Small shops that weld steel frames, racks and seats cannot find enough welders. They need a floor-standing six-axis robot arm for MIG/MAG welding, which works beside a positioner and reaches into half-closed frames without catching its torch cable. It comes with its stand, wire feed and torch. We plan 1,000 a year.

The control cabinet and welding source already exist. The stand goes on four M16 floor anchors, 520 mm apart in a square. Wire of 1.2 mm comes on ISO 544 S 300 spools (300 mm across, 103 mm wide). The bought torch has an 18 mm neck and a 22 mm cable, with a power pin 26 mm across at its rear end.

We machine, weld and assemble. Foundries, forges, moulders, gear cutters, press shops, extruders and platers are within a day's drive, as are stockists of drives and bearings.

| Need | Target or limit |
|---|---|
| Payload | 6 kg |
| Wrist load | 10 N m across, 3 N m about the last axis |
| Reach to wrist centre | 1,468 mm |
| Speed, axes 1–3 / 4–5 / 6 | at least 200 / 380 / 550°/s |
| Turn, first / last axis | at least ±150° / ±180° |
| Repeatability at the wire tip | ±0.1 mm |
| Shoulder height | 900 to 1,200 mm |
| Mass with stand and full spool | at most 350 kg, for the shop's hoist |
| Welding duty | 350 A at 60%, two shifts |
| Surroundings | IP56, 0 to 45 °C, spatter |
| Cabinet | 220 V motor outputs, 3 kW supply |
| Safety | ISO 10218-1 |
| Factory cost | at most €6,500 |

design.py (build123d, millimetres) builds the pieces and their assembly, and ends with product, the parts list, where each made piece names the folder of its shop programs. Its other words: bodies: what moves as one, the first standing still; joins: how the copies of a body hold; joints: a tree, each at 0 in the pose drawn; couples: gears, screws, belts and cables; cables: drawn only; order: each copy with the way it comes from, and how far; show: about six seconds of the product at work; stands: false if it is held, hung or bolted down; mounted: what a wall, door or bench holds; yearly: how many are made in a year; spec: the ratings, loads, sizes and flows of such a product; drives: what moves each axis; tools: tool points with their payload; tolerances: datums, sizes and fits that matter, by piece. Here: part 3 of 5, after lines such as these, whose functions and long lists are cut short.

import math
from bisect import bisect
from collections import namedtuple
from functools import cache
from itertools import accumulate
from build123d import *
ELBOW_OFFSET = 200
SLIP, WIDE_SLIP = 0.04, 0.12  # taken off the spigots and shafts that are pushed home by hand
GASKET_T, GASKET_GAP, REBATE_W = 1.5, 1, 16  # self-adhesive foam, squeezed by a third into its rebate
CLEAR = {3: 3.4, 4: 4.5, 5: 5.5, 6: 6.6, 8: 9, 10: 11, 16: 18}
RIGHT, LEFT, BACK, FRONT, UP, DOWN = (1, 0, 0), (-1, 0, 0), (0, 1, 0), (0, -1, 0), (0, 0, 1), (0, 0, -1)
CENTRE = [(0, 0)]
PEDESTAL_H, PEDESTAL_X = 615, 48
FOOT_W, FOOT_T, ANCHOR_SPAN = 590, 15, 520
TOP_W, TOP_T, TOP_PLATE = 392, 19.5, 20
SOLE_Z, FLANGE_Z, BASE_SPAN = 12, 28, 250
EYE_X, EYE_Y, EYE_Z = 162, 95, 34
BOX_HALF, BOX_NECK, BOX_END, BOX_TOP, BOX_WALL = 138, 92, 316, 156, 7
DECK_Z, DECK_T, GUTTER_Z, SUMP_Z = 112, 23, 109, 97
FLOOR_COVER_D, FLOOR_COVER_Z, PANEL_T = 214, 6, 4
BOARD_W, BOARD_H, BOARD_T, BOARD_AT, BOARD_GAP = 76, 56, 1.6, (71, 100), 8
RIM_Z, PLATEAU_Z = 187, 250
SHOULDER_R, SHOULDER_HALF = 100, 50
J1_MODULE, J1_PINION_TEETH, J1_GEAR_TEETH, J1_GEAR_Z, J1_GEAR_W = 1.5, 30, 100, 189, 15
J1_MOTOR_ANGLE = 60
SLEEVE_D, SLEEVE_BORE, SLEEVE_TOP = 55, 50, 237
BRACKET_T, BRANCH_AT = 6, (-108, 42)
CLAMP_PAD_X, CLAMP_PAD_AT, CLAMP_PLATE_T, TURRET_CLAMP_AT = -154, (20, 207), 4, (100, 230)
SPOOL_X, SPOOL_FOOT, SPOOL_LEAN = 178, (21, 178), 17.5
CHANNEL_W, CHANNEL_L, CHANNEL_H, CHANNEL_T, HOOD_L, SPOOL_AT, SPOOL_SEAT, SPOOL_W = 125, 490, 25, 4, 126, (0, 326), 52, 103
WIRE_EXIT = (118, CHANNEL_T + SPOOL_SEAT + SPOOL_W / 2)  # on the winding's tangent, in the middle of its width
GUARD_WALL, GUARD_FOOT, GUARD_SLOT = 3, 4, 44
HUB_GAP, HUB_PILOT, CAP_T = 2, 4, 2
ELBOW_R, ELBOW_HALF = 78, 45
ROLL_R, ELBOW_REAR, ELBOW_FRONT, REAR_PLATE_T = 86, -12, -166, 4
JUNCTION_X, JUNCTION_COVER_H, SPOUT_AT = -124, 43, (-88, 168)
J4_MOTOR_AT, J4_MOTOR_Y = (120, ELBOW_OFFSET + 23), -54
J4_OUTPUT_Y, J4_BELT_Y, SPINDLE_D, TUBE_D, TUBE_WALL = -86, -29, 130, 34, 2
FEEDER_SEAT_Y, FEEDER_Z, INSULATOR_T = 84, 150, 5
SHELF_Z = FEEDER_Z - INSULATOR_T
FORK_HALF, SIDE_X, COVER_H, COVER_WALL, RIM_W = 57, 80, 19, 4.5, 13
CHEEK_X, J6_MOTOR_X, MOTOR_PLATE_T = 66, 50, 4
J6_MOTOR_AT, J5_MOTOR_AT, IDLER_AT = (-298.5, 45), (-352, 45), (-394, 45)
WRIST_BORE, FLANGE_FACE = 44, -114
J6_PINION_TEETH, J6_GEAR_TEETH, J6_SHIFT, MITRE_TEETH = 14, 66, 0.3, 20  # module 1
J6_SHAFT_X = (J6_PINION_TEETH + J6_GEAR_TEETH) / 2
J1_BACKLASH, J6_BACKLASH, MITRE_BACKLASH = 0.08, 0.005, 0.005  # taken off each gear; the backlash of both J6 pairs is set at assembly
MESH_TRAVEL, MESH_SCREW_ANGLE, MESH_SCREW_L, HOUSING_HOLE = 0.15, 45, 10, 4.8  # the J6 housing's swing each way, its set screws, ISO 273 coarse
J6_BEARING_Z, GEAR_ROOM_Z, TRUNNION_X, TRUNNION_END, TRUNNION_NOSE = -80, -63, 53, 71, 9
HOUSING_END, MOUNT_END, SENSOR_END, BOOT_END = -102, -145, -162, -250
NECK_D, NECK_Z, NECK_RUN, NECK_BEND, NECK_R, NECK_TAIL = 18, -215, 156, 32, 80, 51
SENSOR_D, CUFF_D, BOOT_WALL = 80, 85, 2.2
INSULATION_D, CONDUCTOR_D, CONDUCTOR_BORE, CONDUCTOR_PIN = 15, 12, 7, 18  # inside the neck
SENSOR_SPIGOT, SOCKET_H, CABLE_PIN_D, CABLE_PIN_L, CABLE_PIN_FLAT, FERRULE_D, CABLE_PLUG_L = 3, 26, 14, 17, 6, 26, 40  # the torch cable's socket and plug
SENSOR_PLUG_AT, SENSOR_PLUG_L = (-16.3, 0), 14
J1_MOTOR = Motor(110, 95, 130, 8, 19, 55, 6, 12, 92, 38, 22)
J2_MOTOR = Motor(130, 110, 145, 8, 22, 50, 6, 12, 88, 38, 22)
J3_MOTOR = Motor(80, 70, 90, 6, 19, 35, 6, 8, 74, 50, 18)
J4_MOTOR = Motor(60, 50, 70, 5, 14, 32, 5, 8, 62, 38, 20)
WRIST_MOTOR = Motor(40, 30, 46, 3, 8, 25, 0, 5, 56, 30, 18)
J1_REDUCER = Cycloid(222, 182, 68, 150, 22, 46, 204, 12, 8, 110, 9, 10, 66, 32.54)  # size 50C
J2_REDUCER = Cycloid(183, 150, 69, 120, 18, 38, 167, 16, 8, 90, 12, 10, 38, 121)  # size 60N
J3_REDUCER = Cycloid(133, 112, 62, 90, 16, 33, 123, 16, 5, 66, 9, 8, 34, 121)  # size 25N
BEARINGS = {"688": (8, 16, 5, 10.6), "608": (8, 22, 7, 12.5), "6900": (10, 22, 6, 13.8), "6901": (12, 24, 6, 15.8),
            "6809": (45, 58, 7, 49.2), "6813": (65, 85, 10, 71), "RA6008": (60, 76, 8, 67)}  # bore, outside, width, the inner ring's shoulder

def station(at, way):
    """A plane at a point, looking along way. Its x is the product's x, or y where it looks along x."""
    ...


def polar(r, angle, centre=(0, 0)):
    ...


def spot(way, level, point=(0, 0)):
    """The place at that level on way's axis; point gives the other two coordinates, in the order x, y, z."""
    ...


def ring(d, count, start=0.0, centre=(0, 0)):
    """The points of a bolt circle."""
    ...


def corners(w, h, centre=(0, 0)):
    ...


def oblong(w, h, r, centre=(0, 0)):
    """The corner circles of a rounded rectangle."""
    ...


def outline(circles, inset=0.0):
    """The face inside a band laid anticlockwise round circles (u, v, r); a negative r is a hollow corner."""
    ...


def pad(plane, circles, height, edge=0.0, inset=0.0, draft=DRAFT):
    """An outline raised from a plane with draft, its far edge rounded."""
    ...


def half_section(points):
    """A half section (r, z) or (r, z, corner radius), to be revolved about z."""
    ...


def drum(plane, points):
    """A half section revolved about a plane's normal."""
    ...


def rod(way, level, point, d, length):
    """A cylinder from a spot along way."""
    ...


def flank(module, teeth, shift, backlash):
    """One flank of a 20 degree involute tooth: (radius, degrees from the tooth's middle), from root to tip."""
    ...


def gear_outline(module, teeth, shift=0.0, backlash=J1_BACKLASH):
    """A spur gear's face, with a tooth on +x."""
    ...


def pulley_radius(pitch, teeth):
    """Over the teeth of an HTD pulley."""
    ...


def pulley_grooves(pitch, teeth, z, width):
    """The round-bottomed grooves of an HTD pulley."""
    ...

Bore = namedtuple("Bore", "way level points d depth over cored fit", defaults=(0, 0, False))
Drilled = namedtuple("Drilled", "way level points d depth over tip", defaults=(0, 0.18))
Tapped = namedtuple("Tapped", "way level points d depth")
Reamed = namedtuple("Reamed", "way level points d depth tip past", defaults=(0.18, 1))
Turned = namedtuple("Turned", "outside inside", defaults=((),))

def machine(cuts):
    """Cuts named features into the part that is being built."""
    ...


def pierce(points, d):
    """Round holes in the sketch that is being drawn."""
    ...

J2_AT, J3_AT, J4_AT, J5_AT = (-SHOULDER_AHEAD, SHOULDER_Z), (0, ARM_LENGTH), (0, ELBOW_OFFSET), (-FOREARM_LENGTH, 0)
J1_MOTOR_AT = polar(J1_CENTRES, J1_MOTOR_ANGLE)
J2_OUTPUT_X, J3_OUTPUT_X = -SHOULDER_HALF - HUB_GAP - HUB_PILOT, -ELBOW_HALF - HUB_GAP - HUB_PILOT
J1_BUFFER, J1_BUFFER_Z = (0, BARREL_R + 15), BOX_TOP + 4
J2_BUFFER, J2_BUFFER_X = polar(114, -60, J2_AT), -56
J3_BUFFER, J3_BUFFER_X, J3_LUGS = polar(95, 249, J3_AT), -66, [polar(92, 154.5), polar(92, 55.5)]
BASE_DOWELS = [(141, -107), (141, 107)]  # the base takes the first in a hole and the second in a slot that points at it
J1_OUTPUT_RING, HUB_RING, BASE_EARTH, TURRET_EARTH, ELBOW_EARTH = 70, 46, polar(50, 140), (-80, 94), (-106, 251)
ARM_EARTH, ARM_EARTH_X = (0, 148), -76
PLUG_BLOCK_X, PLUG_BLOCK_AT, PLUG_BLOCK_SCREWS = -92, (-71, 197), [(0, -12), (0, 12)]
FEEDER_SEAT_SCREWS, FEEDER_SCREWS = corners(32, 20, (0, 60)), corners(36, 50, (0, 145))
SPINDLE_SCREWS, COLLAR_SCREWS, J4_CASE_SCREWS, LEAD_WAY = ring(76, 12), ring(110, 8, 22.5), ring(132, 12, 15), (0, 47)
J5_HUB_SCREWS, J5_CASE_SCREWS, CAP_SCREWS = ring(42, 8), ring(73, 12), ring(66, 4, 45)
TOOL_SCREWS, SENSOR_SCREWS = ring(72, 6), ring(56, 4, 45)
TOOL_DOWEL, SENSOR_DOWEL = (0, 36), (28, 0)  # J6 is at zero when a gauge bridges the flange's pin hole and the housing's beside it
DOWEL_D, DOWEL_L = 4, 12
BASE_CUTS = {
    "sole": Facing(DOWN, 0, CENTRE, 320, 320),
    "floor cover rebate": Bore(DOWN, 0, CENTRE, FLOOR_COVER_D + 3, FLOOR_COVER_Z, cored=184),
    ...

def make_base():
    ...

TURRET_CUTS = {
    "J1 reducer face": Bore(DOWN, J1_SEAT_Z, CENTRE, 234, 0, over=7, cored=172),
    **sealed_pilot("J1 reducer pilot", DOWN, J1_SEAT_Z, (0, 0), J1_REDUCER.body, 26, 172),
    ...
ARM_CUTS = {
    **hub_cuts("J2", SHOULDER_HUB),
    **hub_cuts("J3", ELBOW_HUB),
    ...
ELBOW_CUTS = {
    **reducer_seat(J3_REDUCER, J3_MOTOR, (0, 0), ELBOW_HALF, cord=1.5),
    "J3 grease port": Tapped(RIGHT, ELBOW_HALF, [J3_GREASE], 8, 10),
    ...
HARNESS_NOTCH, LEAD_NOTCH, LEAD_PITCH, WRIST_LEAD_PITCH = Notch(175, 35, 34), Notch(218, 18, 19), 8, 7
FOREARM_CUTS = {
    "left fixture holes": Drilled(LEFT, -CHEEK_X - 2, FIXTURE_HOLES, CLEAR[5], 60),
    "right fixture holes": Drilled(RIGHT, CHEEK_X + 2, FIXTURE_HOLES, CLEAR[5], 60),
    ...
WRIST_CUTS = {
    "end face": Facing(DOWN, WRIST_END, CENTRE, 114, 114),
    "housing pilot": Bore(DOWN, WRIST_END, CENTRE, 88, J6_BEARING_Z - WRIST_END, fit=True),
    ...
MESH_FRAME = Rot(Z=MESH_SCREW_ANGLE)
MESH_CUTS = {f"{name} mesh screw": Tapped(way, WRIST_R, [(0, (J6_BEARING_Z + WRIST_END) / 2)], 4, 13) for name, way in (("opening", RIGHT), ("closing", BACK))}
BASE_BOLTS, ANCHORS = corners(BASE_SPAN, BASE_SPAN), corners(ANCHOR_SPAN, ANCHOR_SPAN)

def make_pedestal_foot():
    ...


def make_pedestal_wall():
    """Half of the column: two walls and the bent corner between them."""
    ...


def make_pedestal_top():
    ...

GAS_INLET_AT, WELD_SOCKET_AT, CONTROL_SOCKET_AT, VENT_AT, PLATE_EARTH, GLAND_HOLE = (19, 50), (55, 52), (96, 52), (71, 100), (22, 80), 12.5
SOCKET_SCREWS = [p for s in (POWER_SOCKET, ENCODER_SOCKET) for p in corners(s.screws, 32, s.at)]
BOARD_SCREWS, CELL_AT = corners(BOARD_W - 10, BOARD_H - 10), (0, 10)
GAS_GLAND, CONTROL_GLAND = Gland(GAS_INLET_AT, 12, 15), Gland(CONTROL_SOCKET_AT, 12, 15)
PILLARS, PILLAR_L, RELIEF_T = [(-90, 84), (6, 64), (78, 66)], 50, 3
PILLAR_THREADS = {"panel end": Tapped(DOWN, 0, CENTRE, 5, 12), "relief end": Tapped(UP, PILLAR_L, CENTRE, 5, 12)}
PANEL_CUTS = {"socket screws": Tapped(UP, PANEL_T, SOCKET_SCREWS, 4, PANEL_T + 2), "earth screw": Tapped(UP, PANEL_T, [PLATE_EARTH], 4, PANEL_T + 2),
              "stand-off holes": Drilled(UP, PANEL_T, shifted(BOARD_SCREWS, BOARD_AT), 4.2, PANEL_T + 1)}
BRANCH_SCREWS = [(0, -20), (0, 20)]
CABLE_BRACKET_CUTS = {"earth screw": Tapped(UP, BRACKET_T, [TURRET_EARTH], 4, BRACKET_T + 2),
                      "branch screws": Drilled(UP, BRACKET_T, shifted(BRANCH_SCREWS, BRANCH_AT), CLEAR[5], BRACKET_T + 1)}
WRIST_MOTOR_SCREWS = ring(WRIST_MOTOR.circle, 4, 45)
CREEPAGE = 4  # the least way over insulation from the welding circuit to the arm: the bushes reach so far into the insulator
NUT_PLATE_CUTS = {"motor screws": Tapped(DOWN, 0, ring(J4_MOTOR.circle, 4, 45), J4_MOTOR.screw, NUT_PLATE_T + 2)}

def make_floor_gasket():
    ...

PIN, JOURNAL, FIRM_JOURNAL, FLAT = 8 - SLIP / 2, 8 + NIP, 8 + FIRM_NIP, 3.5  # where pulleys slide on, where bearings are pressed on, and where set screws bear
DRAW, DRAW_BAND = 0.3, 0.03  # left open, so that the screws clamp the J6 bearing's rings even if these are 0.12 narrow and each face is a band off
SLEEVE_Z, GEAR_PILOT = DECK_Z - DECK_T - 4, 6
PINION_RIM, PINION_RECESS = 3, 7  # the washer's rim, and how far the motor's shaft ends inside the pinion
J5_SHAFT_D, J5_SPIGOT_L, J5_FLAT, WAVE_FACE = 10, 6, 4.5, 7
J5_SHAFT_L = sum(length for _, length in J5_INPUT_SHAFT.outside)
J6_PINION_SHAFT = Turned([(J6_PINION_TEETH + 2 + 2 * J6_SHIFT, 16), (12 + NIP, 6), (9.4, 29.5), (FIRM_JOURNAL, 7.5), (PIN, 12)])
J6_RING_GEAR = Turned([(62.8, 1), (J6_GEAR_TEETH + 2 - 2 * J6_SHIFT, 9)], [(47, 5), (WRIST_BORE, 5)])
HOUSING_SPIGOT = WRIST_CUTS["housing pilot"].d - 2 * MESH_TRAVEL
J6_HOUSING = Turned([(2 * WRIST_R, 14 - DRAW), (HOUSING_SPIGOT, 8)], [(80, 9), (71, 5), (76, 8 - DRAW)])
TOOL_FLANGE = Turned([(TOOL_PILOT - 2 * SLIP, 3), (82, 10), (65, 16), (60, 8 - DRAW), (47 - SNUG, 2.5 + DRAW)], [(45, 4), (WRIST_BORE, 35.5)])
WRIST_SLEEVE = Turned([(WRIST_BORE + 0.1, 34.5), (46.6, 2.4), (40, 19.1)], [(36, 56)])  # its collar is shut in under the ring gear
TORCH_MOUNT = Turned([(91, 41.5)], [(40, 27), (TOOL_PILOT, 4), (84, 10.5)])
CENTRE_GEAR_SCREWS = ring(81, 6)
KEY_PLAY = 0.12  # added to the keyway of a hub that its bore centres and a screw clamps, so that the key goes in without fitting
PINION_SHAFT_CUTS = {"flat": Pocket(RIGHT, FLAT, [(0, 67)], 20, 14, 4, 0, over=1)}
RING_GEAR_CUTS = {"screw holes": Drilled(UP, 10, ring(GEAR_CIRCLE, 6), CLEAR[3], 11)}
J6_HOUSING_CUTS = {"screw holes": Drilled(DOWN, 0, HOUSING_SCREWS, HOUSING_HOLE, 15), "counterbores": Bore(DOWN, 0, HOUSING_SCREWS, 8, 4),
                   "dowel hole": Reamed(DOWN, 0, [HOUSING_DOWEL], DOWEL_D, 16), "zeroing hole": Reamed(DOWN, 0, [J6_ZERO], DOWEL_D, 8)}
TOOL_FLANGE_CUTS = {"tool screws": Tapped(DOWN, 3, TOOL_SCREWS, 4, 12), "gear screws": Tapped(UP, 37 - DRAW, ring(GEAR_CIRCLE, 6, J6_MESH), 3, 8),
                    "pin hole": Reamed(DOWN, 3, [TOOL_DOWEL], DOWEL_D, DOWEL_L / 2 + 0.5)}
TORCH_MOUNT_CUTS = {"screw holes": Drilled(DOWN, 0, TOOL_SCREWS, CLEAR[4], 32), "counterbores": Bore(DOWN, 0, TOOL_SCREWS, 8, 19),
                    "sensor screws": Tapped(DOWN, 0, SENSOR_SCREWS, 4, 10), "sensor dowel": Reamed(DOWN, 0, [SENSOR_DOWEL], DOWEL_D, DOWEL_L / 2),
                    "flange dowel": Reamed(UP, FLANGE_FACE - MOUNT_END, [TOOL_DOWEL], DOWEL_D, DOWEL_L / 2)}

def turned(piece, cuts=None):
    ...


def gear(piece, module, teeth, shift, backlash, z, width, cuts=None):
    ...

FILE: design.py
def make_j6_pinion_shaft():
    return gear(J6_PINION_SHAFT, 1, J6_PINION_TEETH, J6_SHIFT, J6_BACKLASH, 0, 16, PINION_SHAFT_CUTS)


def make_j6_ring_gear():
    return gear(J6_RING_GEAR, 1, J6_GEAR_TEETH, -J6_SHIFT, J6_BACKLASH, 1, 9, RING_GEAR_CUTS)


def make_j6_bearing_housing():
    """Swings on its dowel and takes the ring gear toward the pinion: two set screws on its spigot adjust the mesh, and its eight screws clamp it."""
    return turned(J6_HOUSING, J6_HOUSING_CUTS)


def make_tool_flange():
    return turned(TOOL_FLANGE, TOOL_FLANGE_CUTS)


def make_wrist_sleeve():
    """Keeps the torch cable off the J6 gear, and spatter out of its grease."""
    return turned(WRIST_SLEEVE)


def make_torch_mount():
    return turned(TORCH_MOUNT, TORCH_MOUNT_CUTS)


# ================================================================ bought parts, drawn simply to their sizes

ON_FLOOR = (Align.CENTER, Align.CENTER, Align.MIN)
SHAFT_SHOULDER = 7


def stack(*steps, bore=0, cuts=None):
    """A round part of steps (diameter, from z, to z)."""
    with BuildPart() as part:
        add([rod(UP, z0, (0, 0), d, z1 - z0) for d, z0, z1 in steps])
        if bore:
            Cylinder(bore / 2, 800, mode=Mode.SUBTRACT)
        machine(cuts or {})
    return part.part


def motor_body(motor, z, length):
    """A length of a servo motor's square body, its corners cut back for the screws."""
    with BuildPart() as body:
        across = motor.circle - 1.75 * motor.screw - 1
        with BuildSketch(Plane.XY.offset(z)):
            Rectangle(motor.flange, motor.flange)
            Rectangle(across, across, rotation=45, mode=Mode.INTERSECT)
        extrude(amount=-length)
    return body.part


def stator(motor):
    """A servo motor's flange and wound housing: the flange's face is z = 0, and the shaft points up."""
    with BuildPart() as part:
        with BuildSketch():
            Rectangle(motor.flange, motor.flange)
            Circle(motor.circle / 2 + motor.screw + 1, mode=Mode.INTERSECT)
            pierce(ring(motor.circle, 4, 45), CLEAR[motor.screw])
        extrude(amount=-motor.plate)
        add([motor_body(motor, 0, motor.stator), rod(UP, 0, (0, 0), motor.pilot - SLIP, 3)])
        Cylinder(motor.shaft / 2 + 1.55, 400, mode=Mode.SUBTRACT)
        add(rod(DOWN, -motor.plate, (0, 0), 0.55 * motor.flange + 1, motor.stator), mode=Mode.SUBTRACT)
    return part.part


def shaft_end(motor):
    return Tapped(UP, motor.shaft_length, CENTRE, 6, 15)


def rotor(motor):
    with BuildPart() as part:
        add(stack((motor.shaft - SLIP / 2, 0, motor.shaft_length), (motor.shaft + 3, -motor.stator - motor.brake - 6, SHAFT_SHOULDER),
                  (0.55 * motor.flange, 0.2 - motor.stator, -motor.plate - 0.2)))
        with Locations((motor.shaft / 2, 0, SHAFT_SHOULDER + 2)):
            if motor.key:
                Box(motor.key - 1, motor.key - SLIP, motor.shaft_length - SHAFT_SHOULDER - 4, align=ON_FLOOR)
            else:
                Box(1, motor.shaft, motor.shaft_length, align=ON_FLOOR, mode=Mode.SUBTRACT)
        if motor.shaft > 14:
            machine({"end screw": shaft_end(motor)})
    return part.part


def terminal(motor):
    """The middle of the terminal box's outer face: keyed power, brake and encoder plugs."""
    return Vector(motor.flange / 2 + (24 if motor.flange > 100 else 8), 0, 18 - motor.stator - motor.brake)


def brake(motor):
    with BuildPart() as part:
        add(motor_body(motor, -motor.stator, motor.brake))
        with Locations(terminal(motor)):
            Box(motor.flange / 3, min(motor.flange / 2.5, 34), 22, align=(Align.MAX, Align.CENTER, Align.CENTER))
        Cylinder(motor.shaft / 2 + 1.55, 400, mode=Mode.SUBTRACT)
    return part.part


def encoder(motor):
    with BuildPart() as part:
        face, w = -motor.stator - motor.brake, 0.75 * motor.flange
        add(pad(Plane.XY.offset(face), oblong(w, w, w / 3), -motor.encoder, edge=4))
        add(rod(DOWN, face, (0, 0), motor.shaft + 4, 7), mode=Mode.SUBTRACT)
    return part.part


def output_threads(unit):
    return Tapped(DOWN, 0, ring(unit.out_circle, unit.out_screws), unit.out_screw, 20)


def cycloid_case(unit):
    return stack((unit.body - (WIDE_SLIP if unit.body > 160 else SLIP), 6, unit.length - 2), (unit.flange, unit.head, unit.seat), bore=unit.output + 0.1, cuts={
        "seal room": Bore(DOWN, 6, CENTRE, unit.output + 16, 8),
        "main bearings": Bore(DOWN, 20, CENTRE, unit.output + 12.1, unit.length - 30),
        "screws": Drilled(DOWN, unit.head, ring(unit.circle, unit.screws, 180 / unit.screws), CLEAR[unit.screw], unit.seat - unit.head + 1)})

def cycloid_output(unit):
    return stack((unit.output - SLIP, 0, unit.length), (unit.output + 12, 20.05, unit.length - 10.05), bore=unit.bore,
                 cuts={"screws": output_threads(unit), "input bearing": Bore(DOWN, 36, CENTRE, unit.bore + 8, 10)})


def cycloid_input(unit, motor, half):
    """The reducer's input gear, keyed to the motor's shaft and drawn onto its end by a long screw."""
    face = 2 * half + HUB_GAP + HUB_PILOT
    end = face - motor.shaft_length
    with BuildPart() as part:
        add(stack((16, 20, end), (unit.bore - 2, end - 8, face - SHAFT_SHOULDER - 1)))
        extrude(Plane.XY.offset(8) * gear_outline(1.25, 18), 12, dir=UP)
        machine({"socket": Bore(UP, face, CENTRE, motor.shaft, motor.shaft_length), "screw": Drilled(UP, end, CENTRE, CLEAR[6], end)})
        with Locations((motor.shaft / 2, 0, end)):
            Box(motor.key - 0.4, motor.key, motor.shaft_length, align=ON_FLOOR, mode=Mode.SUBTRACT)
    return part.part


def inner_ring(name):
    bore, outside, width, shoulder = BEARINGS[name]
    return stack((shoulder, 0, width), (shoulder + 1.5, width * 0.3, width * 0.7), bore=bore)


def outer_ring(name):
    bore, outside, width, shoulder = BEARINGS[name]
    shield = outside - (shoulder - bore)
    return stack((outside, 0, width), bore=shoulder + 0.1, cuts={
        "race": Bore(UP, width * 0.7 + 0.03, CENTRE, shoulder + 1.6, width * 0.4 + 0.06),
        "upper shield": Bore(UP, width, CENTRE, shield, 0.3), "lower shield": Bore(DOWN, 0, CENTRE, shield, 0.3)})


def oil_seal(bore, outside, width=8):
    return stack((outside, 0, width), bore=bore)


def o_ring(recess, bore, cord=2):
    """An O-ring in its recess, in the frame of the piece that has the recess."""
    return station(spot(recess.way, recess.level, *recess.points), recess.way).offset(-recess.depth / 2).location * Torus((bore + cord) / 2, cord / 2)


def grommet(face, holes, length):
    """A rubber insert that grips cables (u, v, diameter); the slits by which they are laid in are left out."""
    with BuildPart() as part:
        with BuildSketch():
            add(face)
            for *point, d in holes:
                pierce([tuple(point)], d)
        extrude(amount=length / 2, both=True)
    return part.part


def notch_grommet(notch, holes):
    return grommet(RectangleRounded(notch.depth + 1, notch.width + 1, 1), holes, 10)


def make_v_ring():
    """V-35A: stretched over the guide tube, its lip pressed on the rear plate."""
    with BuildPart() as part:
        revolve(half_section([(TUBE_D / 2 - 0.7, 1.5), (20.2, -0.5), (21, -0.5), (21, 0.3), (19, 2.6), (21, 2.6), (20, 6), (TUBE_D / 2 - 0.7, 6)]), Axis.Z)
    return part.part


def make_zeroing_plug():
    """Seals the J5 zeroing hole, which passes through the cheek; it is pulled by its head while the gauge pin is in use."""
    r, length = DOWEL_D / 2 + 0.25, CHEEK_X + CAP_T - FORK_HALF - 1
    with BuildPart() as plug:
        revolve(half_section([(0, -length), (r - 0.6, -length), (r, 1.5 - length), (r, 0), (3.25, 0), (3.25, 4, 1), (0, 4)]), Axis.Z)
    return plug.part


def make_earth_lug():
    with BuildPart() as lug:
        with BuildSketch():
            add(outline([(0, 0, 4.3), (12, 0, 2.5)]))
            pierce(CENTRE, 4.3)
        extrude(amount=2)
    return lug.part


def hub_thread(bore):
    return Tapped(RIGHT, bore / 2 + 5, [(0, 3.3)], 4, 6)


def flanged_pulley(pitch, teeth, bore, width, key=0):
    with BuildPart() as pulley:
        d = 2 * pulley_radius(pitch, teeth)
        add(stack((d, 7, 7 + width)))
        add(pulley_grooves(pitch, teeth, 7, width), mode=Mode.SUBTRACT)
        add(stack((bore + 2.5, 0, 8 + width), (bore + 10, 0.5, 6), (d + 3, 6, 7), (d + 3, 7 + width, 8 + width)))
        machine({"bore": Bore(DOWN, 0, CENTRE, bore, 30), "set screw": hub_thread(bore)})
        if key:
            with Locations((-bore / 2, 0, 0)):
                Box(key - 0.4, key + KEY_PLAY, 60, mode=Mode.SUBTRACT)
    return pulley.part


def belt(pitch, first, second):
    """A toothed belt 9 wide on two pulleys (centre, teeth); its teeth are left out."""
    wheels = [(*at, pulley_radius(pitch, teeth)) for at, teeth in (first, second)]
    with BuildPart() as band:
        with BuildSketch():
            add(outline(wheels, -0.35 * pitch - 0.2))
            add(outline(wheels, -0.03), mode=Mode.SUBTRACT)
        extrude(amount=4.5, both=True)
    return band.part


MITRE_BACK, MITRE_FACE, MITRE_SHIM = -20, 4.5, 0.5
MITRE_THREAD = Tapped(RIGHT, 7, [(0, MITRE_BACK + 4)], 4, 4)


def make_mitre_gear():
    """Module 1, its cones' apex at the origin."""
    cone, slant = MITRE_TEETH / math.sqrt(2), math.sqrt(0.5)
    inner = 1 - MITRE_FACE / cone

    def on_back_cone(r, angle):
        return Vector(*polar(r * slant, angle / slant), (r - 2 * cone) * slant)

    side = flank(1, 2 * cone, 0, MITRE_BACKLASH)
    side = [(side[0][0] - 0.3, side[0][1]), *side[-5:]]
    heel = [on_back_cone(r, -a) for r, a in side] + [on_back_cone(r, a) for r, a in side[::-1]]
    tooth = Solid.make_loft([Wire.make_polygon([(p - Vector(slant, 0, -slant) * (p.dot(Vector(slant, 0, -slant)) - cone)) * f for p in heel])
                             for f in (0.995, inner + 0.005)], ruled=True)
    root = on_back_cone(cone - 1.25, 0)
    with BuildPart() as mitre:
        revolve(half_section([(4, MITRE_BACK + MITRE_SHIM), (6.4, MITRE_BACK + MITRE_SHIM), (7, MITRE_BACK + 1), (7, root.Z - root.X + 7),
                              (root.X, root.Z), (root.X * inner, root.Z * inner), (root.X * inner - 0.6, root.Z * inner - 0.6), (4, root.Z * inner - 0.6)]), Axis.Z)
        with PolarLocations(0, MITRE_TEETH):
            add(tooth)
        machine({"set screw": MITRE_THREAD})
    return mitre.part


@cache
def screw(standard, d, length):
    """A socket screw: cap head (ISO4762), button head (ISO7380) or set screw (ISO4026)."""
    head = {3: 5.5, 4: 7, 5: 8.5, 6: 10, 8: 13, 10: 16, 12: 18, 16: 24}[d] / 2
    top, key, crown = {"ISO4762": (d, 0.8 * d, [(head, 0), (head, 0.9 * d), (head - 0.1 * d, d)]),
                       "ISO7380": (0.55 * d, 0.62 * d, [(0.95 * d, 0), (0.95 * d, 0.1 * d), (0.8 * d, 0.32 * d), (0.42 * d, 0.55 * d)]),
                       "ISO4026": (0, d / 2, [])}[standard]
    with BuildPart() as part:
        revolve(half_section([(0, -length), (d / 2 - 0.4, -length), (d / 2, 0.4 - length), (d / 2, 0), *crown, (0, top)]), Axis.Z)
        with BuildSketch(Plane.XY.offset(top)):
            RegularPolygon(key / 2, 6, major_radius=False)
        extrude(amount=-0.45 * d, mode=Mode.SUBTRACT)
    return part.part


def nut(d, flats, height):
    with BuildPart() as part:
        with BuildSketch():
            RegularPolygon(flats / 2, 6, major_radius=False)
            pierce(CENTRE, d)
        extrude(amount=height)
    return part.part


def make_relief_pillar():
    with BuildPart() as pillar:
        with BuildSketch():
            RegularPolygon(4, 6, major_radius=False)
        extrude(amount=PILLAR_L)
        machine(PILLAR_THREADS)
    return pillar.part


def cable_gland(size, cable_d):
    """Its cap nut is drawn tight on the cable."""
    with BuildPart() as part:
        add([stack((size.d, -10, 5), (size.flats - 1, 5, 10 + size.d / 2), bore=cable_d), nut(size.d - 1, size.flats, 4)])
    return part.part


def make_lifting_eye():
    """DIN 580 M10."""
    with BuildPart() as eye:
        revolve(half_section([(0, -17), (5, -17), (5, 0), (12.5, 0), (12.5, 4), (8, 9), (0, 9)]), Axis.Z)
        with Locations((0, 0, 24)):
            Torus(17.5, 5, rotation=(90, 0, 0))
    return eye.part


def dowel(d, length):
    """ISO 2338."""
    with BuildPart() as pin:
        Cylinder(d / 2, length, align=ON_FLOOR)
        chamfer(pin.edges().filter_by(GeomType.CIRCLE), 0.1 * d)
    return pin.part


def buffer(size):
    return stack((size.d, 0, size.height), bore=size.pin - 0.5)


def clip(d, rise, stud_length, wall=2.5, width=12):
    """A hinged pipe clip on a stand-off with an M6 stud."""
    with BuildPart() as clamp:
        add(stack((6, -stud_length, 0), (11, 0, rise - d / 2)))
        add(rod(BACK, -width / 2, (0, rise), d + 2 * wall, width))
        add(rod(BACK, -width, (0, rise), d + 0.6, 2 * width), mode=Mode.SUBTRACT)
    return clamp.part


def make_sleeve_bush():
    """A bell mouth, over which the cables turn into the J1 sleeve."""
    r = SLEEVE_BORE / 2
    with BuildPart() as bush:
        revolve(half_section([(r - 1.5, -10), (r + 0.2, -10), (r + 0.2, 0), (r + 6, 0), (r + 6, 5, 1), (r - 1.5, 5, 5)]), Axis.Z)
    return bush.part


def panel_socket(socket):
    """A heavy-duty bulkhead housing with its keyed insert, and one locking lever along its -y side."""
    with BuildPart() as part:
        with BuildSketch():
            RectangleRounded(socket.screws + 10, 43, 4)
            pierce(corners(socket.screws, 32), CLEAR[4])
        extrude(amount=4)
        add(pad(Plane.XY, oblong(socket.cutout + 6, 41, 4), 28))
        add(pad(Plane.XY.offset(28), oblong(socket.cutout - 2, 33, 3), -12), mode=Mode.SUBTRACT)
        add(pad(Plane.XY, oblong(socket.cutout - 2, 33, 3), -14))
        with BuildSketch(Plane.XY.offset(16)):
            with Locations((0, 4)):
                Rectangle(socket.cutout + 9, 31, align=(Align.CENTER, Align.MAX))
                Rectangle(socket.cutout + 6.5, 26, align=(Align.CENTER, Align.MAX), mode=Mode.SUBTRACT)
        extrude(amount=10)
        add([rod((side, 0, 0), side * socket.cutout / 2, (0, 21), 6, 4) for side in (1, -1)])
    return part.part


BRANCH_THREADS = Tapped(DOWN, 0, BRANCH_SCREWS, 5, 10)
FEEDER_THREADS, TORCH_SOCKET_Y = Tapped(DOWN, FEEDER_Z, FEEDER_SCREWS, 6, 14), 48
POWER_PIN_THREAD, CONTROL_PLUG_AT = Tapped(UP, ELBOW_OFFSET + 20, [(0, TORCH_SOCKET_Y + 10)], 6, 14), (102, ELBOW_OFFSET + 26)
FEEDER_SOCKET, GAS_NIPPLE_AT = Bore(FRONT, 90, [(-17, CONTROL_PLUG_AT[1])], 5, 7), (100, ELBOW_OFFSET - 34)
CENTRE_GEAR_THREADS = Tapped(UP, J1_GEAR_Z - DECK_Z, CENTRE_GEAR_SCREWS, 5, 8)
J5_HUB_THREADS = Tapped(DOWN, 0, J5_HUB_SCREWS, 4, 9)


def make_harness_branch():
    """The potted fork of the harness: the cores of both trunks run through it, uncut, into the leads."""
    with BuildPart() as box:
        add(pad(Plane.XY, oblong(64, 64, 10), 50, edge=6))
        machine({"screws": BRANCH_THREADS})
    return box.part


def make_elbow_plug_block():
    with BuildPart() as block:
        with BuildSketch():
            RectangleRounded(20, 66, 6)
            pierce(PLUG_BLOCK_SCREWS, CLEAR[4])
        extrude(amount=24)
    return block.part


def make_wire_feeder():
    """A four-roll drive with its flat motor and the torch's socket, on the J4 axis."""
    with BuildPart() as feeder:
        add(pad(Plane.YZ.offset(-24), oblong(112, 92, 10, (146, FEEDER_Z + 46)), 48, draft=0))
        add(drum(station((24, 142, ELBOW_OFFSET + 6), RIGHT), [(0, 0), (34, 0), (34, 12), (54, 34, 8), (54, 70), (57, 70), (57, 88, 4), (28, 100), (0, 100)]))
        add([rod(LEFT, -24, p, 30, 12) for p in corners(44, 31, (146, ELBOW_OFFSET))])
        add([rod(UP, FEEDER_Z + 90, (-10, y), 18, 28) for y in (124, 168)])
        add([rod(FRONT, 92, J4_AT, 40, 44), rod(BACK, 200, J4_AT, 16, 22), rod(LEFT, 0, (70, ELBOW_OFFSET), 28, 36)])
        add([rod(LEFT, -24, CONTROL_PLUG_AT, 14, 20), rod(LEFT, -24, GAS_NIPPLE_AT, 11, 20)])
        machine({"screws": FEEDER_THREADS, "torch socket": Bore(FRONT, TORCH_SOCKET_Y, [J4_AT], 16, 22), "clamp screw": POWER_PIN_THREAD,
                 "sensor socket": FEEDER_SOCKET})
    return feeder.part


SPOOL_HUB_THREAD = Tapped(DOWN, 0, CENTRE, 10, 26)


def make_wire_spool():
    """ISO 544 S 300."""
    return stack((300, 0, 5), (168, 5, SPOOL_W - 5), (300, SPOOL_W - 5, SPOOL_W), bore=50.5)


def make_liner_gland():
    """Holds the wire's liner; its mouth is a trumpet."""
    with BuildPart() as part:
        revolve(half_section([(5, -10), (6, -10), (6, 0), (9, 0), (9, 20), (3.5, 20), (3.5, 4), (1.2, 4), (1.2, -3, 12)]), Axis.Z)
    return part.part


SENSOR_L, NECK_SEAT = MOUNT_END - BOOT_END + 5, NECK_Z - BOOT_END + 5
NECK_WAY = Vector(0, *polar(1, NECK_BEND - 90))
NECK_END = Vector(0, *polar(NECK_R, 180 + NECK_BEND, (NECK_R, -NECK_RUN))) + NECK_WAY * NECK_TAIL
HOLDER_LAP, HOLDER_L, NOZZLE_THREAD_L, TIP_SEAT = 12, 30, 10, 62
TIP_THREAD = Tapped(UP, TIP_SEAT, CENTRE, 6, 8)
CONTACT_D, CONTACT_SLEEVE_D, NECK_SOCKET_END, INSULATION_LAP = 16, 20, SENSOR_L - NECK_SEAT - 3, 6
SENSOR_SOCKET = Bore(DOWN, -SENSOR_SPIGOT, [SENSOR_PLUG_AT], 5, 7)


def make_shock_sensor():
    """The collision switch, with the keyed socket that takes the torch's neck, and the M5 socket of its own two leads."""
    length = MOUNT_END - SENSOR_END
    with BuildPart() as sensor:
        add(stack((40 - SLIP, -SENSOR_SPIGOT, 0), (SENSOR_D, 0, length), (66, length, length + 8), (34, length, SENSOR_L - 4.7 - BOOT_WALL), (22, length, SENSOR_L)))
        machine({"screws": Drilled(DOWN, 0, SENSOR_SCREWS, CLEAR[4], 13), "heads": Bore(UP, length + 8, SENSOR_SCREWS, 8, length - 4),
                 "pin hole": Reamed(DOWN, 0, [SENSOR_DOWEL], DOWEL_D, DOWEL_L / 2 + 0.5), "socket": Bore(UP, SENSOR_L, CENTRE, NECK_D + 0.06, SENSOR_L),
                 "insulation": Bore(DOWN, 0, CENTRE, CONTACT_SLEEVE_D, NECK_SOCKET_END, over=SENSOR_SPIGOT), "signal socket": SENSOR_SOCKET})
        with Locations((NECK_D / 2, 0, NECK_SOCKET_END)):
            Box(2.6, 4 - SLIP / 2, 10, align=ON_FLOOR)
    return sensor.part


def make_sensor_insulation():
    return stack((25, -SENSOR_SPIGOT - 3, -SENSOR_SPIGOT), (CONTACT_SLEEVE_D, -SENSOR_SPIGOT, NECK_SOCKET_END), bore=CONTACT_D)


def make_sensor_contact():
    """Takes current, gas and wire from the torch cable's keyed socket through the sensor to the neck."""
    end, foot = NECK_SOCKET_END - CREEPAGE, -SENSOR_SPIGOT - 3
    with BuildPart() as contact:
        add(stack((22, -SOCKET_H, foot), (CONTACT_D, foot, end), bore=CONDUCTOR_BORE))
        add(Pos(Z=-SOCKET_H) * keyed_socket(CABLE_PIN_D, CABLE_PIN_FLAT + SLIP / 2, CABLE_PIN_L + 0.5), mode=Mode.SUBTRACT)
        machine({"neck's conductor": Bore(UP, end, CENTRE, CONDUCTOR_D, CONDUCTOR_PIN - INSULATION_LAP)})
    return contact.part


def make_cable_plug():
    """Crimped on the torch cable. Its nut draws the collar onto the sensor's contact, and the flat takes J6's twist."""
    with BuildPart() as plug:
        add(stack((20, 0, 2), (NECK_D, 2, 15), (FERRULE_D, 15, CABLE_PLUG_L)))
        add(Pos(Z=-CABLE_PIN_L) * keyed_socket(CABLE_PIN_D - SLIP, CABLE_PIN_FLAT, CABLE_PIN_L))
        Hole(CONDUCTOR_BORE / 2)
    return plug.part


def make_boot_clamp():
    """A worm-drive hose clip, drawn tight on the boot's cuff."""
    r = CUFF_D / 2 - 0.4
    with BuildPart() as clamp:
        add(stack((2 * r + 1.6, -6, 6), bore=2 * r))
        add(pad(Plane.YZ.offset(r), oblong(18, 13, 2), 9, edge=1.5, draft=0))
        with BuildSketch(station((r + 5, 9, 0), BACK)):
            RegularPolygon(3.5, 6, major_radius=False)
        extrude(amount=8)
    return clamp.part


def neck_layer(d, bore, back, ahead):
    """One of the neck's three tubes, which stands out so far from each end of the jacket."""
    with BuildPart() as tube:
        with BuildLine(Plane.YZ):
            run = Line((0, back), (0, -NECK_RUN))
            bend = JernArc(run @ 1, run % 1, NECK_R, NECK_BEND)
            Line(bend @ 1, bend @ 1 + (bend % 1) * (NECK_TAIL + ahead))
        with BuildSketch(Plane.XY.offset(back)):
            Circle(d / 2)
            pierce(CENTRE, bore)
        sweep()
    return tube.part


def make_torch_neck():
    """The neck's dead steel jacket, with the collar for its nut and the slot that clocks it."""
    with BuildPart() as jacket:
        add([neck_layer(NECK_D, INSULATION_D, 0, 0), stack((20, -NECK_SEAT - 2, -NECK_SEAT), bore=NECK_D - 1)])
        with Locations((NECK_D / 2, 0, 0)):
            Box(6, 4, 16, mode=Mode.SUBTRACT)
    return jacket.part


def make_union_nut():
    return stack((27, 0, 14), bore=NECK_D + 0.2, cuts={"thread": Bore(DOWN, 0, CENTRE, 22, 7)})


def make_nozzle_holder():
    """On the jacket, outside the insulation: like the nozzle, it carries no voltage."""
    return stack((21, 0, HOLDER_L), (18, HOLDER_L, HOLDER_L + NOZZLE_THREAD_L), bore=INSULATION_D, cuts={"jacket": Bore(DOWN, 0, CENTRE, NECK_D, HOLDER_LAP)})


def make_tip_holder():
    end = HOLDER_L + NOZZLE_THREAD_L
    return stack((CONDUCTOR_BORE, HOLDER_L, end), (10, end, end + 5), (12, end + 5, TIP_SEAT), bore=5,
                 cuts={"thread": TIP_THREAD, "gas holes": Drilled(RIGHT, 6, [(0, end + 8)], 3, 13)})


def make_gas_nozzle():
    return turned(Turned([(22.5, 3), (21, 1), (22.5, 3), (20, 2), (21, 23), (21, 24, 16)], [(18, NOZZLE_THREAD_L + 2), (17, 20), (17, 24, 13)]))


WAVE_SOCKET = J5_SPIGOT_L + 0.5
WAVE_THREAD = Tapped(DOWN, WAVE_FACE + WAVE_SOCKET, CENTRE, 4, 10.5)


def keyed_socket(d, flat, depth):
    """What a round socket with one flat takes away, above the XY plane."""
    return Solid.make_cylinder(d / 2, depth).split(Plane.YZ.offset(flat), Keep.BOTTOM)


def make_j5_wave_generator():
    with BuildPart() as part:
        add(stack((25.8, WAVE_FACE, 24), cuts={"mouth": Bore(DOWN, WAVE_FACE, CENTRE, 8, 1.5, fit=True), "screw": WAVE_THREAD}))
        add(Pos(Z=WAVE_FACE) * keyed_socket(8, FLAT + SLIP / 2, WAVE_SOCKET), mode=Mode.SUBTRACT)
    return part.part


def make_j5_reducer_hub():
    return stack((54, 0, 22), (58, 8.05, 13.95), bore=26, cuts={"screws": J5_HUB_THREADS})


def make_j5_reducer_case():
    return stack((80, 6, 16), (64 - SLIP, 2, 27), cuts={
        "room": Bore(DOWN, 2, CENTRE, 54.1, 22.5), "crossed rollers": Bore(DOWN, 8, CENTRE, 58.1, 6), "seal room": Bore(DOWN, 2, CENTRE, 61, 4),
        "screws": Drilled(DOWN, 6, J5_CASE_SCREWS, CLEAR[3], 11)})


def make_j4_reducer_case():
    return stack((122 - SLIP, 10, 30), (142, 30, 40), bore=100.1, cuts={
        "crossed rollers": Bore(DOWN, 16, CENTRE, 110.1, 12), "screws": Drilled(UP, 40, J4_CASE_SCREWS, CLEAR[5], 11)})


def make_j4_reducer_output():
    return stack((100, 0, 40), (110, 16.05, 27.95), bore=60, cuts={
        "screws": Drilled(UP, 40, SPINDLE_SCREWS, CLEAR[5], 41), "flexible bearing": Bore(DOWN, 14, CENTRE, 66, 16)})


def make_j4_wave_generator():
    return stack((59.9, 6, 39), (65.9, 14.05, 29.95), (50, 39, 51), (45 - SLIP, 51, 71), bore=TUBE_D + 2)


def make_j1_reducer_input():
    top = J1_GEAR_Z - DECK_Z
    return stack((J1_REDUCER.bore - 0.1, 30, top - 8), (J1_REDUCER.bore + 7.9, 36.05, 45.95), (92, top - 8, top), (64 - SLIP, top, top + GEAR_PILOT),
                 bore=SLEEVE_D + 2, cuts={"screws": CENTRE_GEAR_THREADS})


# ================================================================ where everything stands

FLOOR = Pos(PEDESTAL_X, 0, 0)
BASE = Pos(0, 0, PEDESTAL_H)
SHOULDER = BASE * Pos(0, *J2_AT)
ELBOW = SHOULDER * Pos(0, *J3_AT)
ROLL = ELBOW * Pos(0, *J4_AT)
WRIST = ROLL * Pos(0, *J5_AT)


def on(frame, way, level, point=(0, 0), turn=0):
    """The place of a piece whose z points along way, at a spot in a link's frame."""
    return frame * station(spot(way, level, point), way).location * Rot(0, 0, turn)


def at(frame, *point):
    return [round(c, 3) for c in (frame * Pos(*point)).position]


def along(frame, way):
    return [round(c, 6) for c in (frame * Pos(*way)).position - frame.position]


PANEL_Y = BOX_END + PANEL_T
PANEL = on(BASE, FRONT, PANEL_Y)
EARTH_LUGS = [on(BASE, DOWN, DECK_Z - DECK_T, BASE_EARTH, -140), on(PANEL, UP, PANEL_T, PLATE_EARTH, 180), on(BASE, UP, PLATEAU_Z + BRACKET_T, TURRET_EARTH, 180),
              on(ELBOW, LEFT, PLUG_BLOCK_X, ELBOW_EARTH), on(SHOULDER, LEFT, ARM_EARTH_X, ARM_EARTH, 90)]
RELIEF = PANEL * Pos(Z=PANEL_T + PILLAR_L)
# Through the J1 sleeve: x, y, diameter
POWER_WAY, WELD_WAY, SIGNAL_WAY, CONTROL_WAY, GAS_WAY = J1_WAYS = (-8, -9, 19), (-9, 11, 16), (11, 10, 12), (15, -4, 7), (8, -14, 6)
STOPS, ELBOW_STOP = [on(BASE, UP, J1_BUFFER_Z, J1_BUFFER), on(BASE, LEFT, J2_BUFFER_X, J2_BUFFER)], on(SHOULDER, RIGHT, J3_BUFFER_X, J3_BUFFER)
HARNESS_X, LEADS_X = (JUNCTION_X - GASKET_GAP - notch.depth / 2 for notch in (HARNESS_NOTCH, LEAD_NOTCH))
SQUEEZE = GASKET_T - GASKET_GAP
BOARD = PANEL * Pos(*BOARD_AT, PANEL_T + BOARD_GAP)
J1_UNIT, J2_UNIT, J3_UNIT = on(BASE, UP, DECK_Z), on(BASE, RIGHT, J2_OUTPUT_X, J2_AT), on(ELBOW, RIGHT, J3_OUTPUT_X)
J4_UNIT, J5_UNIT = on(ROLL, BACK, J4_OUTPUT_Y), on(WRIST, RIGHT, -FORK_HALF)
M1 = on(BASE, DOWN, PLATEAU_Z, J1_MOTOR_AT, 180 - J1_MOTOR_ANGLE)
M2, M3 = on(BASE, LEFT, SHOULDER_HALF, J2_AT), on(ELBOW, LEFT, ELBOW_HALF, turn=-90)
M4 = on(ELBOW, BACK, J4_MOTOR_Y, J4_MOTOR_AT, 90)
NUT_PLATE = M4 * Pos(Z=8)
M5, M6 = on(ROLL, LEFT, -CHEEK_X, J5_MOTOR_AT), on(ROLL, RIGHT, J6_MOTOR_X, J6_MOTOR_AT)
J5_PLUGS, J6_PLUGS = M5 * Rot(Z=-90), M6 * Rot(Z=90)
J1_MESH = 180 / J1_PINION_TEETH
PINION = on(BASE, UP, J1_GEAR_Z - 1, J1_MOTOR_AT, 180 + J1_MOTOR_ANGLE + J1_MESH)
IDLER = on(ROLL, RIGHT, J6_MOTOR_X - 16, IDLER_AT)
J5_SEAT, J6_SEAT = on(WRIST, LEFT, 13 - CHEEK_X), on(WRIST, RIGHT, TRUNNION_X)
J6_SHAFT = on(WRIST, UP, J6_BEARING_Z + 1, (J6_SHAFT_X, 0))
MITRES = [on(WRIST, UP, 0, (J6_SHAFT_X, 0)), on(WRIST, LEFT, J6_SHAFT_X, turn=180 / MITRE_TEETH)]
SMALL_PULLEYS = [M5 * Pos(Z=SHAFT_SHOULDER), M6 * Pos(Z=SHAFT_SHOULDER), IDLER * Pos(Z=40)]
IDLER_DRIVEN, J6_DRIVEN = IDLER * Pos(Z=20), on(WRIST, RIGHT, TRUNNION_END + TRUNNION_NOSE, turn=-180 / MITRE_TEETH)
J4_DRIVER, J4_DRIVEN, J5_DRIVEN = M4 * Pos(Z=12) * Rot(Z=180), J4_UNIT * Pos(Z=51), J5_SEAT * Pos(Z=20)
SENSOR, CABLE_PLUG, NECK = on(WRIST, DOWN, MOUNT_END), WRIST * Pos(Z=MOUNT_END + SOCKET_H), WRIST * Pos(Z=NECK_Z)
SENSOR_PLUGS = [on(frame, socket.way, socket.level, *socket.points) for frame, socket in ((SENSOR, SENSOR_SOCKET), (ELBOW, FEEDER_SOCKET))]
HOLDER = NECK * Plane(NECK_END - NECK_WAY * HOLDER_LAP, RIGHT, NECK_WAY).location
BRACKET_TOP = PLATEAU_Z + BRACKET_T
CHANNEL = on(BASE, RIGHT, SPOOL_X, SPOOL_FOOT, -SPOOL_LEAN)
SPOOL_HUB = CHANNEL * Pos(*SPOOL_AT, CHANNEL_T)
SPOOL = SPOOL_HUB * Pos(Z=SPOOL_SEAT)
LINER_GLAND = on(CHANNEL, BACK, CHANNEL_L, WIRE_EXIT)

Screws = namedtuple("Screws", "standard d length body places")


def into(frame, holes, grip, length, body, standard="ISO4762"):
    """Screws through a grip into tapped holes."""
    return Screws(standard, holes.d, length, body, [on(frame, holes.way, holes.level, p) * Pos(Z=grip) for p in holes.points])


def set_screw(hub, z, shaft_r, length, body):
    return Screws("ISO4026", 4, length, body, [on(hub, RIGHT, shaft_r + length, (0, z))])


# Cap screws are class 12.9, the base bolts 8.8 and button heads 10.9.
# All have thread lock, but for the earth screws, and those of the ABS guards, which have a nylon patch.
# The faces of the J4 motor, the trunnion and the J6 bearing housing, too narrow for a ring, have silicone gasket paste, which isn't drawn
SCREWS = {
    "Base bolt": into(BASE, Tapped(UP, 0, BASE_BOLTS, 16, TOP_T), FLANGE_Z + 3, 50, "base"),
    "Floor cover screw": into(BASE, BASE_CUTS["floor cover screws"], CAP_T, 8, "base", "ISO7380"),
    "Sleeve screw": into(BASE, BASE_CUTS["sleeve screws"], 4, 10, "base"),
    "Connector plate screw": into(BASE, BASE_CUTS["connector plate screws"], PANEL_T, 12, "base"),
    "Socket screw": into(PANEL, Tapped(DOWN, 0, SOCKET_SCREWS, 4, PANEL_T), 4, 8, "base"),
    "Pillar screw": into(PANEL, Tapped(DOWN, PANEL_T, PILLARS, 5, 12), PANEL_T, 12, "base"),
    "Relief plate screw": into(RELIEF, Tapped(UP, 0, PILLARS, 5, 12), RELIEF_T, 12, "base"),
    "Base earth screw": into(BASE, BASE_CUTS["earth screw"], 2, 8, "base"),
    "Plate earth screw": into(PANEL, PANEL_CUTS["earth screw"], 2, 6, "base"),
    "Board screw": into(BOARD, Tapped(UP, 0, BOARD_SCREWS, 3, 8), BOARD_T, 8, "base"),
    "J1 output screw": into(J1_UNIT, output_threads(J1_REDUCER), DECK_T, 40, "base"),
    "J1 outlet plug": into(BASE, BASE_CUTS["grease outlet"], -2, 12, "base", "ISO4026"),
    "J1 case screw": into(BASE, TURRET_CUTS["J1 reducer screws"], J1_REDUCER.seat - J1_REDUCER.head, 40, "turret"),
    "Centre gear screw": into(J1_UNIT, CENTRE_GEAR_THREADS, J1_GEAR_W, 22, "J1 input"),
    "Pinion screw": into(M1, shaft_end(J1_MOTOR), PINION_RIM + PINION_RECESS, 22, "J1 rotor"),
    "J1 motor screw": into(BASE, TURRET_CUTS["J1 motor screws"], J1_MOTOR.plate, 25, "turret"),
    "J1 guard screw": into(BASE, TURRET_CUTS["J1 guard screws"], GUARD_FOOT, 12, "turret"),
    "Cable bracket screw": into(BASE, TURRET_CUTS["bracket screws"], BRACKET_T, 16, "turret"),
    "Branch screw": into(on(BASE, UP, BRACKET_TOP, BRANCH_AT), BRANCH_THREADS, BRACKET_T, 12, "turret"),
    "Clamp plate screw": into(BASE, TURRET_CUTS["clamp plate screws"], CLAMP_PLATE_T, 12, "turret"),
    "Turret earth screw": into(on(BASE, UP, PLATEAU_Z), CABLE_BRACKET_CUTS["earth screw"], 2, 8, "turret"),
    "Spool bracket screw": into(BASE, TURRET_CUTS["spool screws"], CHANNEL_T, 16, "turret"),
    "Spool hub screw": into(SPOOL_HUB, SPOOL_HUB_THREAD, CHANNEL_T, 25, "turret"),
    "J1 grease plug": into(BASE, TURRET_CUTS["J1 grease port"], 0, 8, "turret", "ISO4026"),
    "J2 grease plug": into(BASE, TURRET_CUTS["J2 grease port"], -1.5, 8, "turret", "ISO4026"),
    "J2 case screw": into(BASE, TURRET_CUTS["reducer screws"], J2_REDUCER.seat - J2_REDUCER.head, 35, "turret"),
    "J2 motor screw": into(BASE, TURRET_CUTS["motor screws"], J2_MOTOR.plate, 25, "turret"),
    "J2 guard screw": into(BASE, TURRET_CUTS["J2 guard screws"], GUARD_FOOT, 12, "turret"),
    "J2 input screw": into(M2, shaft_end(J2_MOTOR), 48, 60, "J2 rotor"),
    "J2 output screw": into(J2_UNIT, output_threads(J2_REDUCER), 18, 35, "lower arm"),
    "J2 outlet plug": into(SHOULDER, ARM_CUTS["J2 grease outlet"], 0, 8, "lower arm", "ISO4026"),
    "J3 outlet plug": into(SHOULDER, ARM_CUTS["J3 grease outlet"], 0, 8, "lower arm", "ISO4026"),
    "Shoulder cap screw": into(SHOULDER, ARM_CUTS["J2 cap screws"], CAP_T, 8, "lower arm", "ISO7380"),
    "Elbow cap screw": into(SHOULDER, ARM_CUTS["J3 cap screws"], CAP_T, 8, "lower arm", "ISO7380"),
    "Arm earth screw": into(SHOULDER, ARM_CUTS["earth screw"], 2, 8, "lower arm"),

    "J3 output screw": into(J3_UNIT, output_threads(J3_REDUCER), 18, 35, "lower arm"),
    "J3 case screw": into(ELBOW, ELBOW_CUTS["reducer screws"], J3_REDUCER.seat - J3_REDUCER.head, 30, "elbow"),
    "J3 motor screw": into(ELBOW, ELBOW_CUTS["motor screws"], J3_MOTOR.plate, 20, "elbow"),
    "J3 input screw": into(M3, shaft_end(J3_MOTOR), 53, 65, "J3 rotor"),
    "J3 grease plug": into(ELBOW, ELBOW_CUTS["J3 grease port"], 0, 8, "elbow", "ISO4026"),
    "J4 case screw": into(ELBOW, ELBOW_CUTS["J4 reducer screws"], 10, 25, "elbow"),
    "J4 motor screw": into(NUT_PLATE, NUT_PLATE_CUTS["motor screws"], J4_MOTOR.plate + 8, 22, "elbow"),
    "Rear plate screw": into(ELBOW, ELBOW_CUTS["rear plate screws"], REAR_PLATE_T, 12, "elbow"),
    "Plug block screw": into(ELBOW, ELBOW_CUTS["plug block screws"], 24, 30, "elbow"),
    "Elbow earth screw": into(ELBOW, ELBOW_CUTS["earth screw"], 2, 8, "elbow"),
    "Junction cover screw": into(ELBOW, ELBOW_CUTS["junction screws"], 9, 16, "elbow"),
    "Feeder bracket screw": into(ELBOW, ELBOW_CUTS["feeder screws"], BRACKET_T, 16, "elbow"),
    "Feeder screw": into(ELBOW, FEEDER_THREADS, INSULATOR_T + BRACKET_T + 3.6, 25, "elbow"),
    "Power pin screw": into(ELBOW, POWER_PIN_THREAD, 0, 12, "elbow", "ISO4026"),
    "Spindle screw": into(J4_UNIT, Tapped(UP, 0, SPINDLE_SCREWS, 5, 12), 40, 50, "forearm"),
    "Collar screw": into(ROLL, FOREARM_CUTS["spindle screws"], 18, 30, "forearm"),
    "J5 motor screw": into(M5, Tapped(DOWN, 0, WRIST_MOTOR_SCREWS, 3, 4), WRIST_MOTOR.plate, 8, "forearm"),
    "J6 motor screw": into(M6, Tapped(DOWN, 0, WRIST_MOTOR_SCREWS, 3, 4), WRIST_MOTOR.plate, 8, "forearm"),
    "J5 plate screw": into(ROLL, FOREARM_CUTS["J5 plate screws"], MOTOR_PLATE_T, 12, "forearm"),
    "J6 plate screw": into(ROLL, FOREARM_CUTS["J6 plate screws"], MOTOR_PLATE_T, 12, "forearm"),
    "Idler seat screw": into(ROLL, FOREARM_CUTS["idler screws"], 4, 12, "forearm"),
    "J5 hub screw": into(J5_UNIT, J5_HUB_THREADS, CHEEK_X - FORK_HALF + 4, 20, "forearm"),
    "J5 input screw": into(J5_UNIT, WAVE_THREAD, J5_SHAFT_L + WAVE_SOCKET - J5_SPIGOT_L, 50, "J5 input"),
    "Bearing cap screw": into(ROLL, FOREARM_CUTS["bearing cap screws"], CAP_T, 10, "forearm"),
    "J5 cover screw": into(ROLL, FOREARM_CUTS["J5 cover screws"], 5, 12, "forearm"),
    "J6 cover screw": into(ROLL, FOREARM_CUTS["J6 cover screws"], 5, 12, "forearm"),
    "J5 case screw": into(WRIST, WRIST_CUTS["reducer screws"], 10, 16, "wrist"),
    "Trunnion screw": into(WRIST, WRIST_CUTS["trunnion screws"], TRUNNION_END - TRUNNION_X, 25, "wrist"),
    "Retaining screw": into(WRIST, WRIST_CUTS["retaining screws"], 0.8, 8, "wrist", "ISO7380"),
    "J6 grease plug": into(WRIST, WRIST_CUTS["grease port"], -0.5, 6, "wrist", "ISO4026"),
    "J6 housing screw": into(WRIST, WRIST_CUTS["housing screws"], 10, 16, "wrist"),
    "J6 mesh screw": Screws("ISO4026", 4, MESH_SCREW_L, "wrist",
                            [on(WRIST * MESH_FRAME, hole.way, HOUSING_SPIGOT / 2 + MESH_SCREW_L, *hole.points) for hole in MESH_CUTS.values()]),
    "Ring gear screw": into(WRIST * Pos(Z=FLANGE_FACE - 3), TOOL_FLANGE_CUTS["gear screws"], 10 + DRAW, 16, "flange"),
    "Tool screw": into(WRIST * Pos(Z=FLANGE_FACE - 3), TOOL_FLANGE_CUTS["tool screws"], 12, 20, "flange"),
    "Sensor screw": into(WRIST * Pos(Z=MOUNT_END), TORCH_MOUNT_CUTS["sensor screws"], 12, 20, "flange"),
    "J4 motor set screw": set_screw(J4_DRIVER, 3.3, 7, 5, "J4 rotor"),
    "J4 pulley set screw": set_screw(J4_DRIVEN, 16, 22.5, 5, "J4 input"),
    "J5 motor set screw": set_screw(SMALL_PULLEYS[0], 3.3, FLAT, 5, "J5 rotor"),
    "J5 pulley set screw": set_screw(J5_DRIVEN, 3.3, J5_FLAT, 5, "J5 input"),
    "J6 motor set screw": set_screw(SMALL_PULLEYS[1], 3.3, FLAT, 5, "J6 rotor"),
    "Idler inner set screw": set_screw(IDLER_DRIVEN, 6.5, FLAT, 5, "J6 idler"),
    "Idler outer set screw": set_screw(SMALL_PULLEYS[2], 3.3, FLAT, 5, "J6 idler"),
    "J6 pulley set screw": set_screw(J6_DRIVEN, 6, FLAT, 5, "J6 input"),
    "Lower mitre set screw": set_screw(MITRES[0], MITRE_BACK + 4, FLAT, 4, "J6 pinion"),
    "Upper mitre set screw": set_screw(MITRES[1], MITRE_BACK + 4, FLAT, 4, "J6 input"),
}


def screws(name):
    kind = SCREWS[name]
    return [place * screw(kind.standard, kind.d, kind.length) for place in kind.places]


def copies(piece, places):
    return [place * piece for place in places]


if __name__ == "__main__":
    small_bearings = [IDLER, IDLER * Pos(Z=15), J6_SEAT * Pos(Z=7), J6_SEAT * Pos(Z=22)]
    bushes = [on(ELBOW, DOWN, SHELF_Z - BRACKET_T, p) for p in FEEDER_SCREWS]
    tool_dowels = [on(WRIST, UP, z - DOWEL_L / 2, p) for z, p in ((FLANGE_FACE, TOOL_DOWEL), (MOUNT_END, SENSOR_DOWEL))]
    gland_nuts = [on(PANEL, UP, PANEL_T, VENT_AT), on(LINER_GLAND, DOWN, -CHANNEL_T), *(on(RELIEF, DOWN, 0, size.at) for size in (CONTROL_GLAND, GAS_GLAND))]
    past_jacket = HOLDER_L + NOZZLE_THREAD_L - HOLDER_LAP
    eyes = [on(BASE, UP, EYE_Z, p, turn) for p, turn in zip(corners(2 * EYE_X, 2 * EYE_Y), (-30, -30, -30, 60))]
    lead_holes = [(u, v, 6 if u > 0 else 5) for u, v in corners(LEAD_PITCH, LEAD_PITCH)]
    spindle_holes = [(u, v, 6 if v < 0 else 5) for u, v in corners(WRIST_LEAD_PITCH, WRIST_LEAD_PITCH)]
    assembly = Compound(children=[
        FLOOR * make_pedestal_foot(),  # Pedestal foot-1
        *copies(make_pedestal_wall(), [on(FLOOR, UP, FOOT_T, turn=a) for a in (0, 180)]),  # Pedestal wall
        on(FLOOR, UP, PEDESTAL_H - TOP_T) * make_pedestal_top(),  # Pedestal top-1
        *copies(stack((16, 0, 40)), [on(FLOOR, UP, 0, p) for p in ANCHORS]),  # Anchor stud
        *copies(stack((30, 0, 3), bore=17), [on(FLOOR, UP, FOOT_T, p) for p in ANCHORS]),  # Anchor washer
        *copies(nut(16, 24, 14.8), [on(FLOOR, UP, FOOT_T + 3, p) for p in ANCHORS]),  # Anchor nut
        BASE * make_base(),  # Base-1
        *copies(dowel(10, 30), [on(BASE, UP, -18, p) for p in BASE_DOWELS]),  # Base dowel
        *copies(stack((30, 0, 3), bore=17), [on(BASE, UP, FLANGE_Z, p) for p in BASE_BOLTS]),  # Base washer
        *copies(make_lifting_eye(), eyes),  # Lifting eye
        on(BASE, UP, FLOOR_COVER_Z - SQUEEZE) * make_floor_gasket(),  # Floor gasket-1
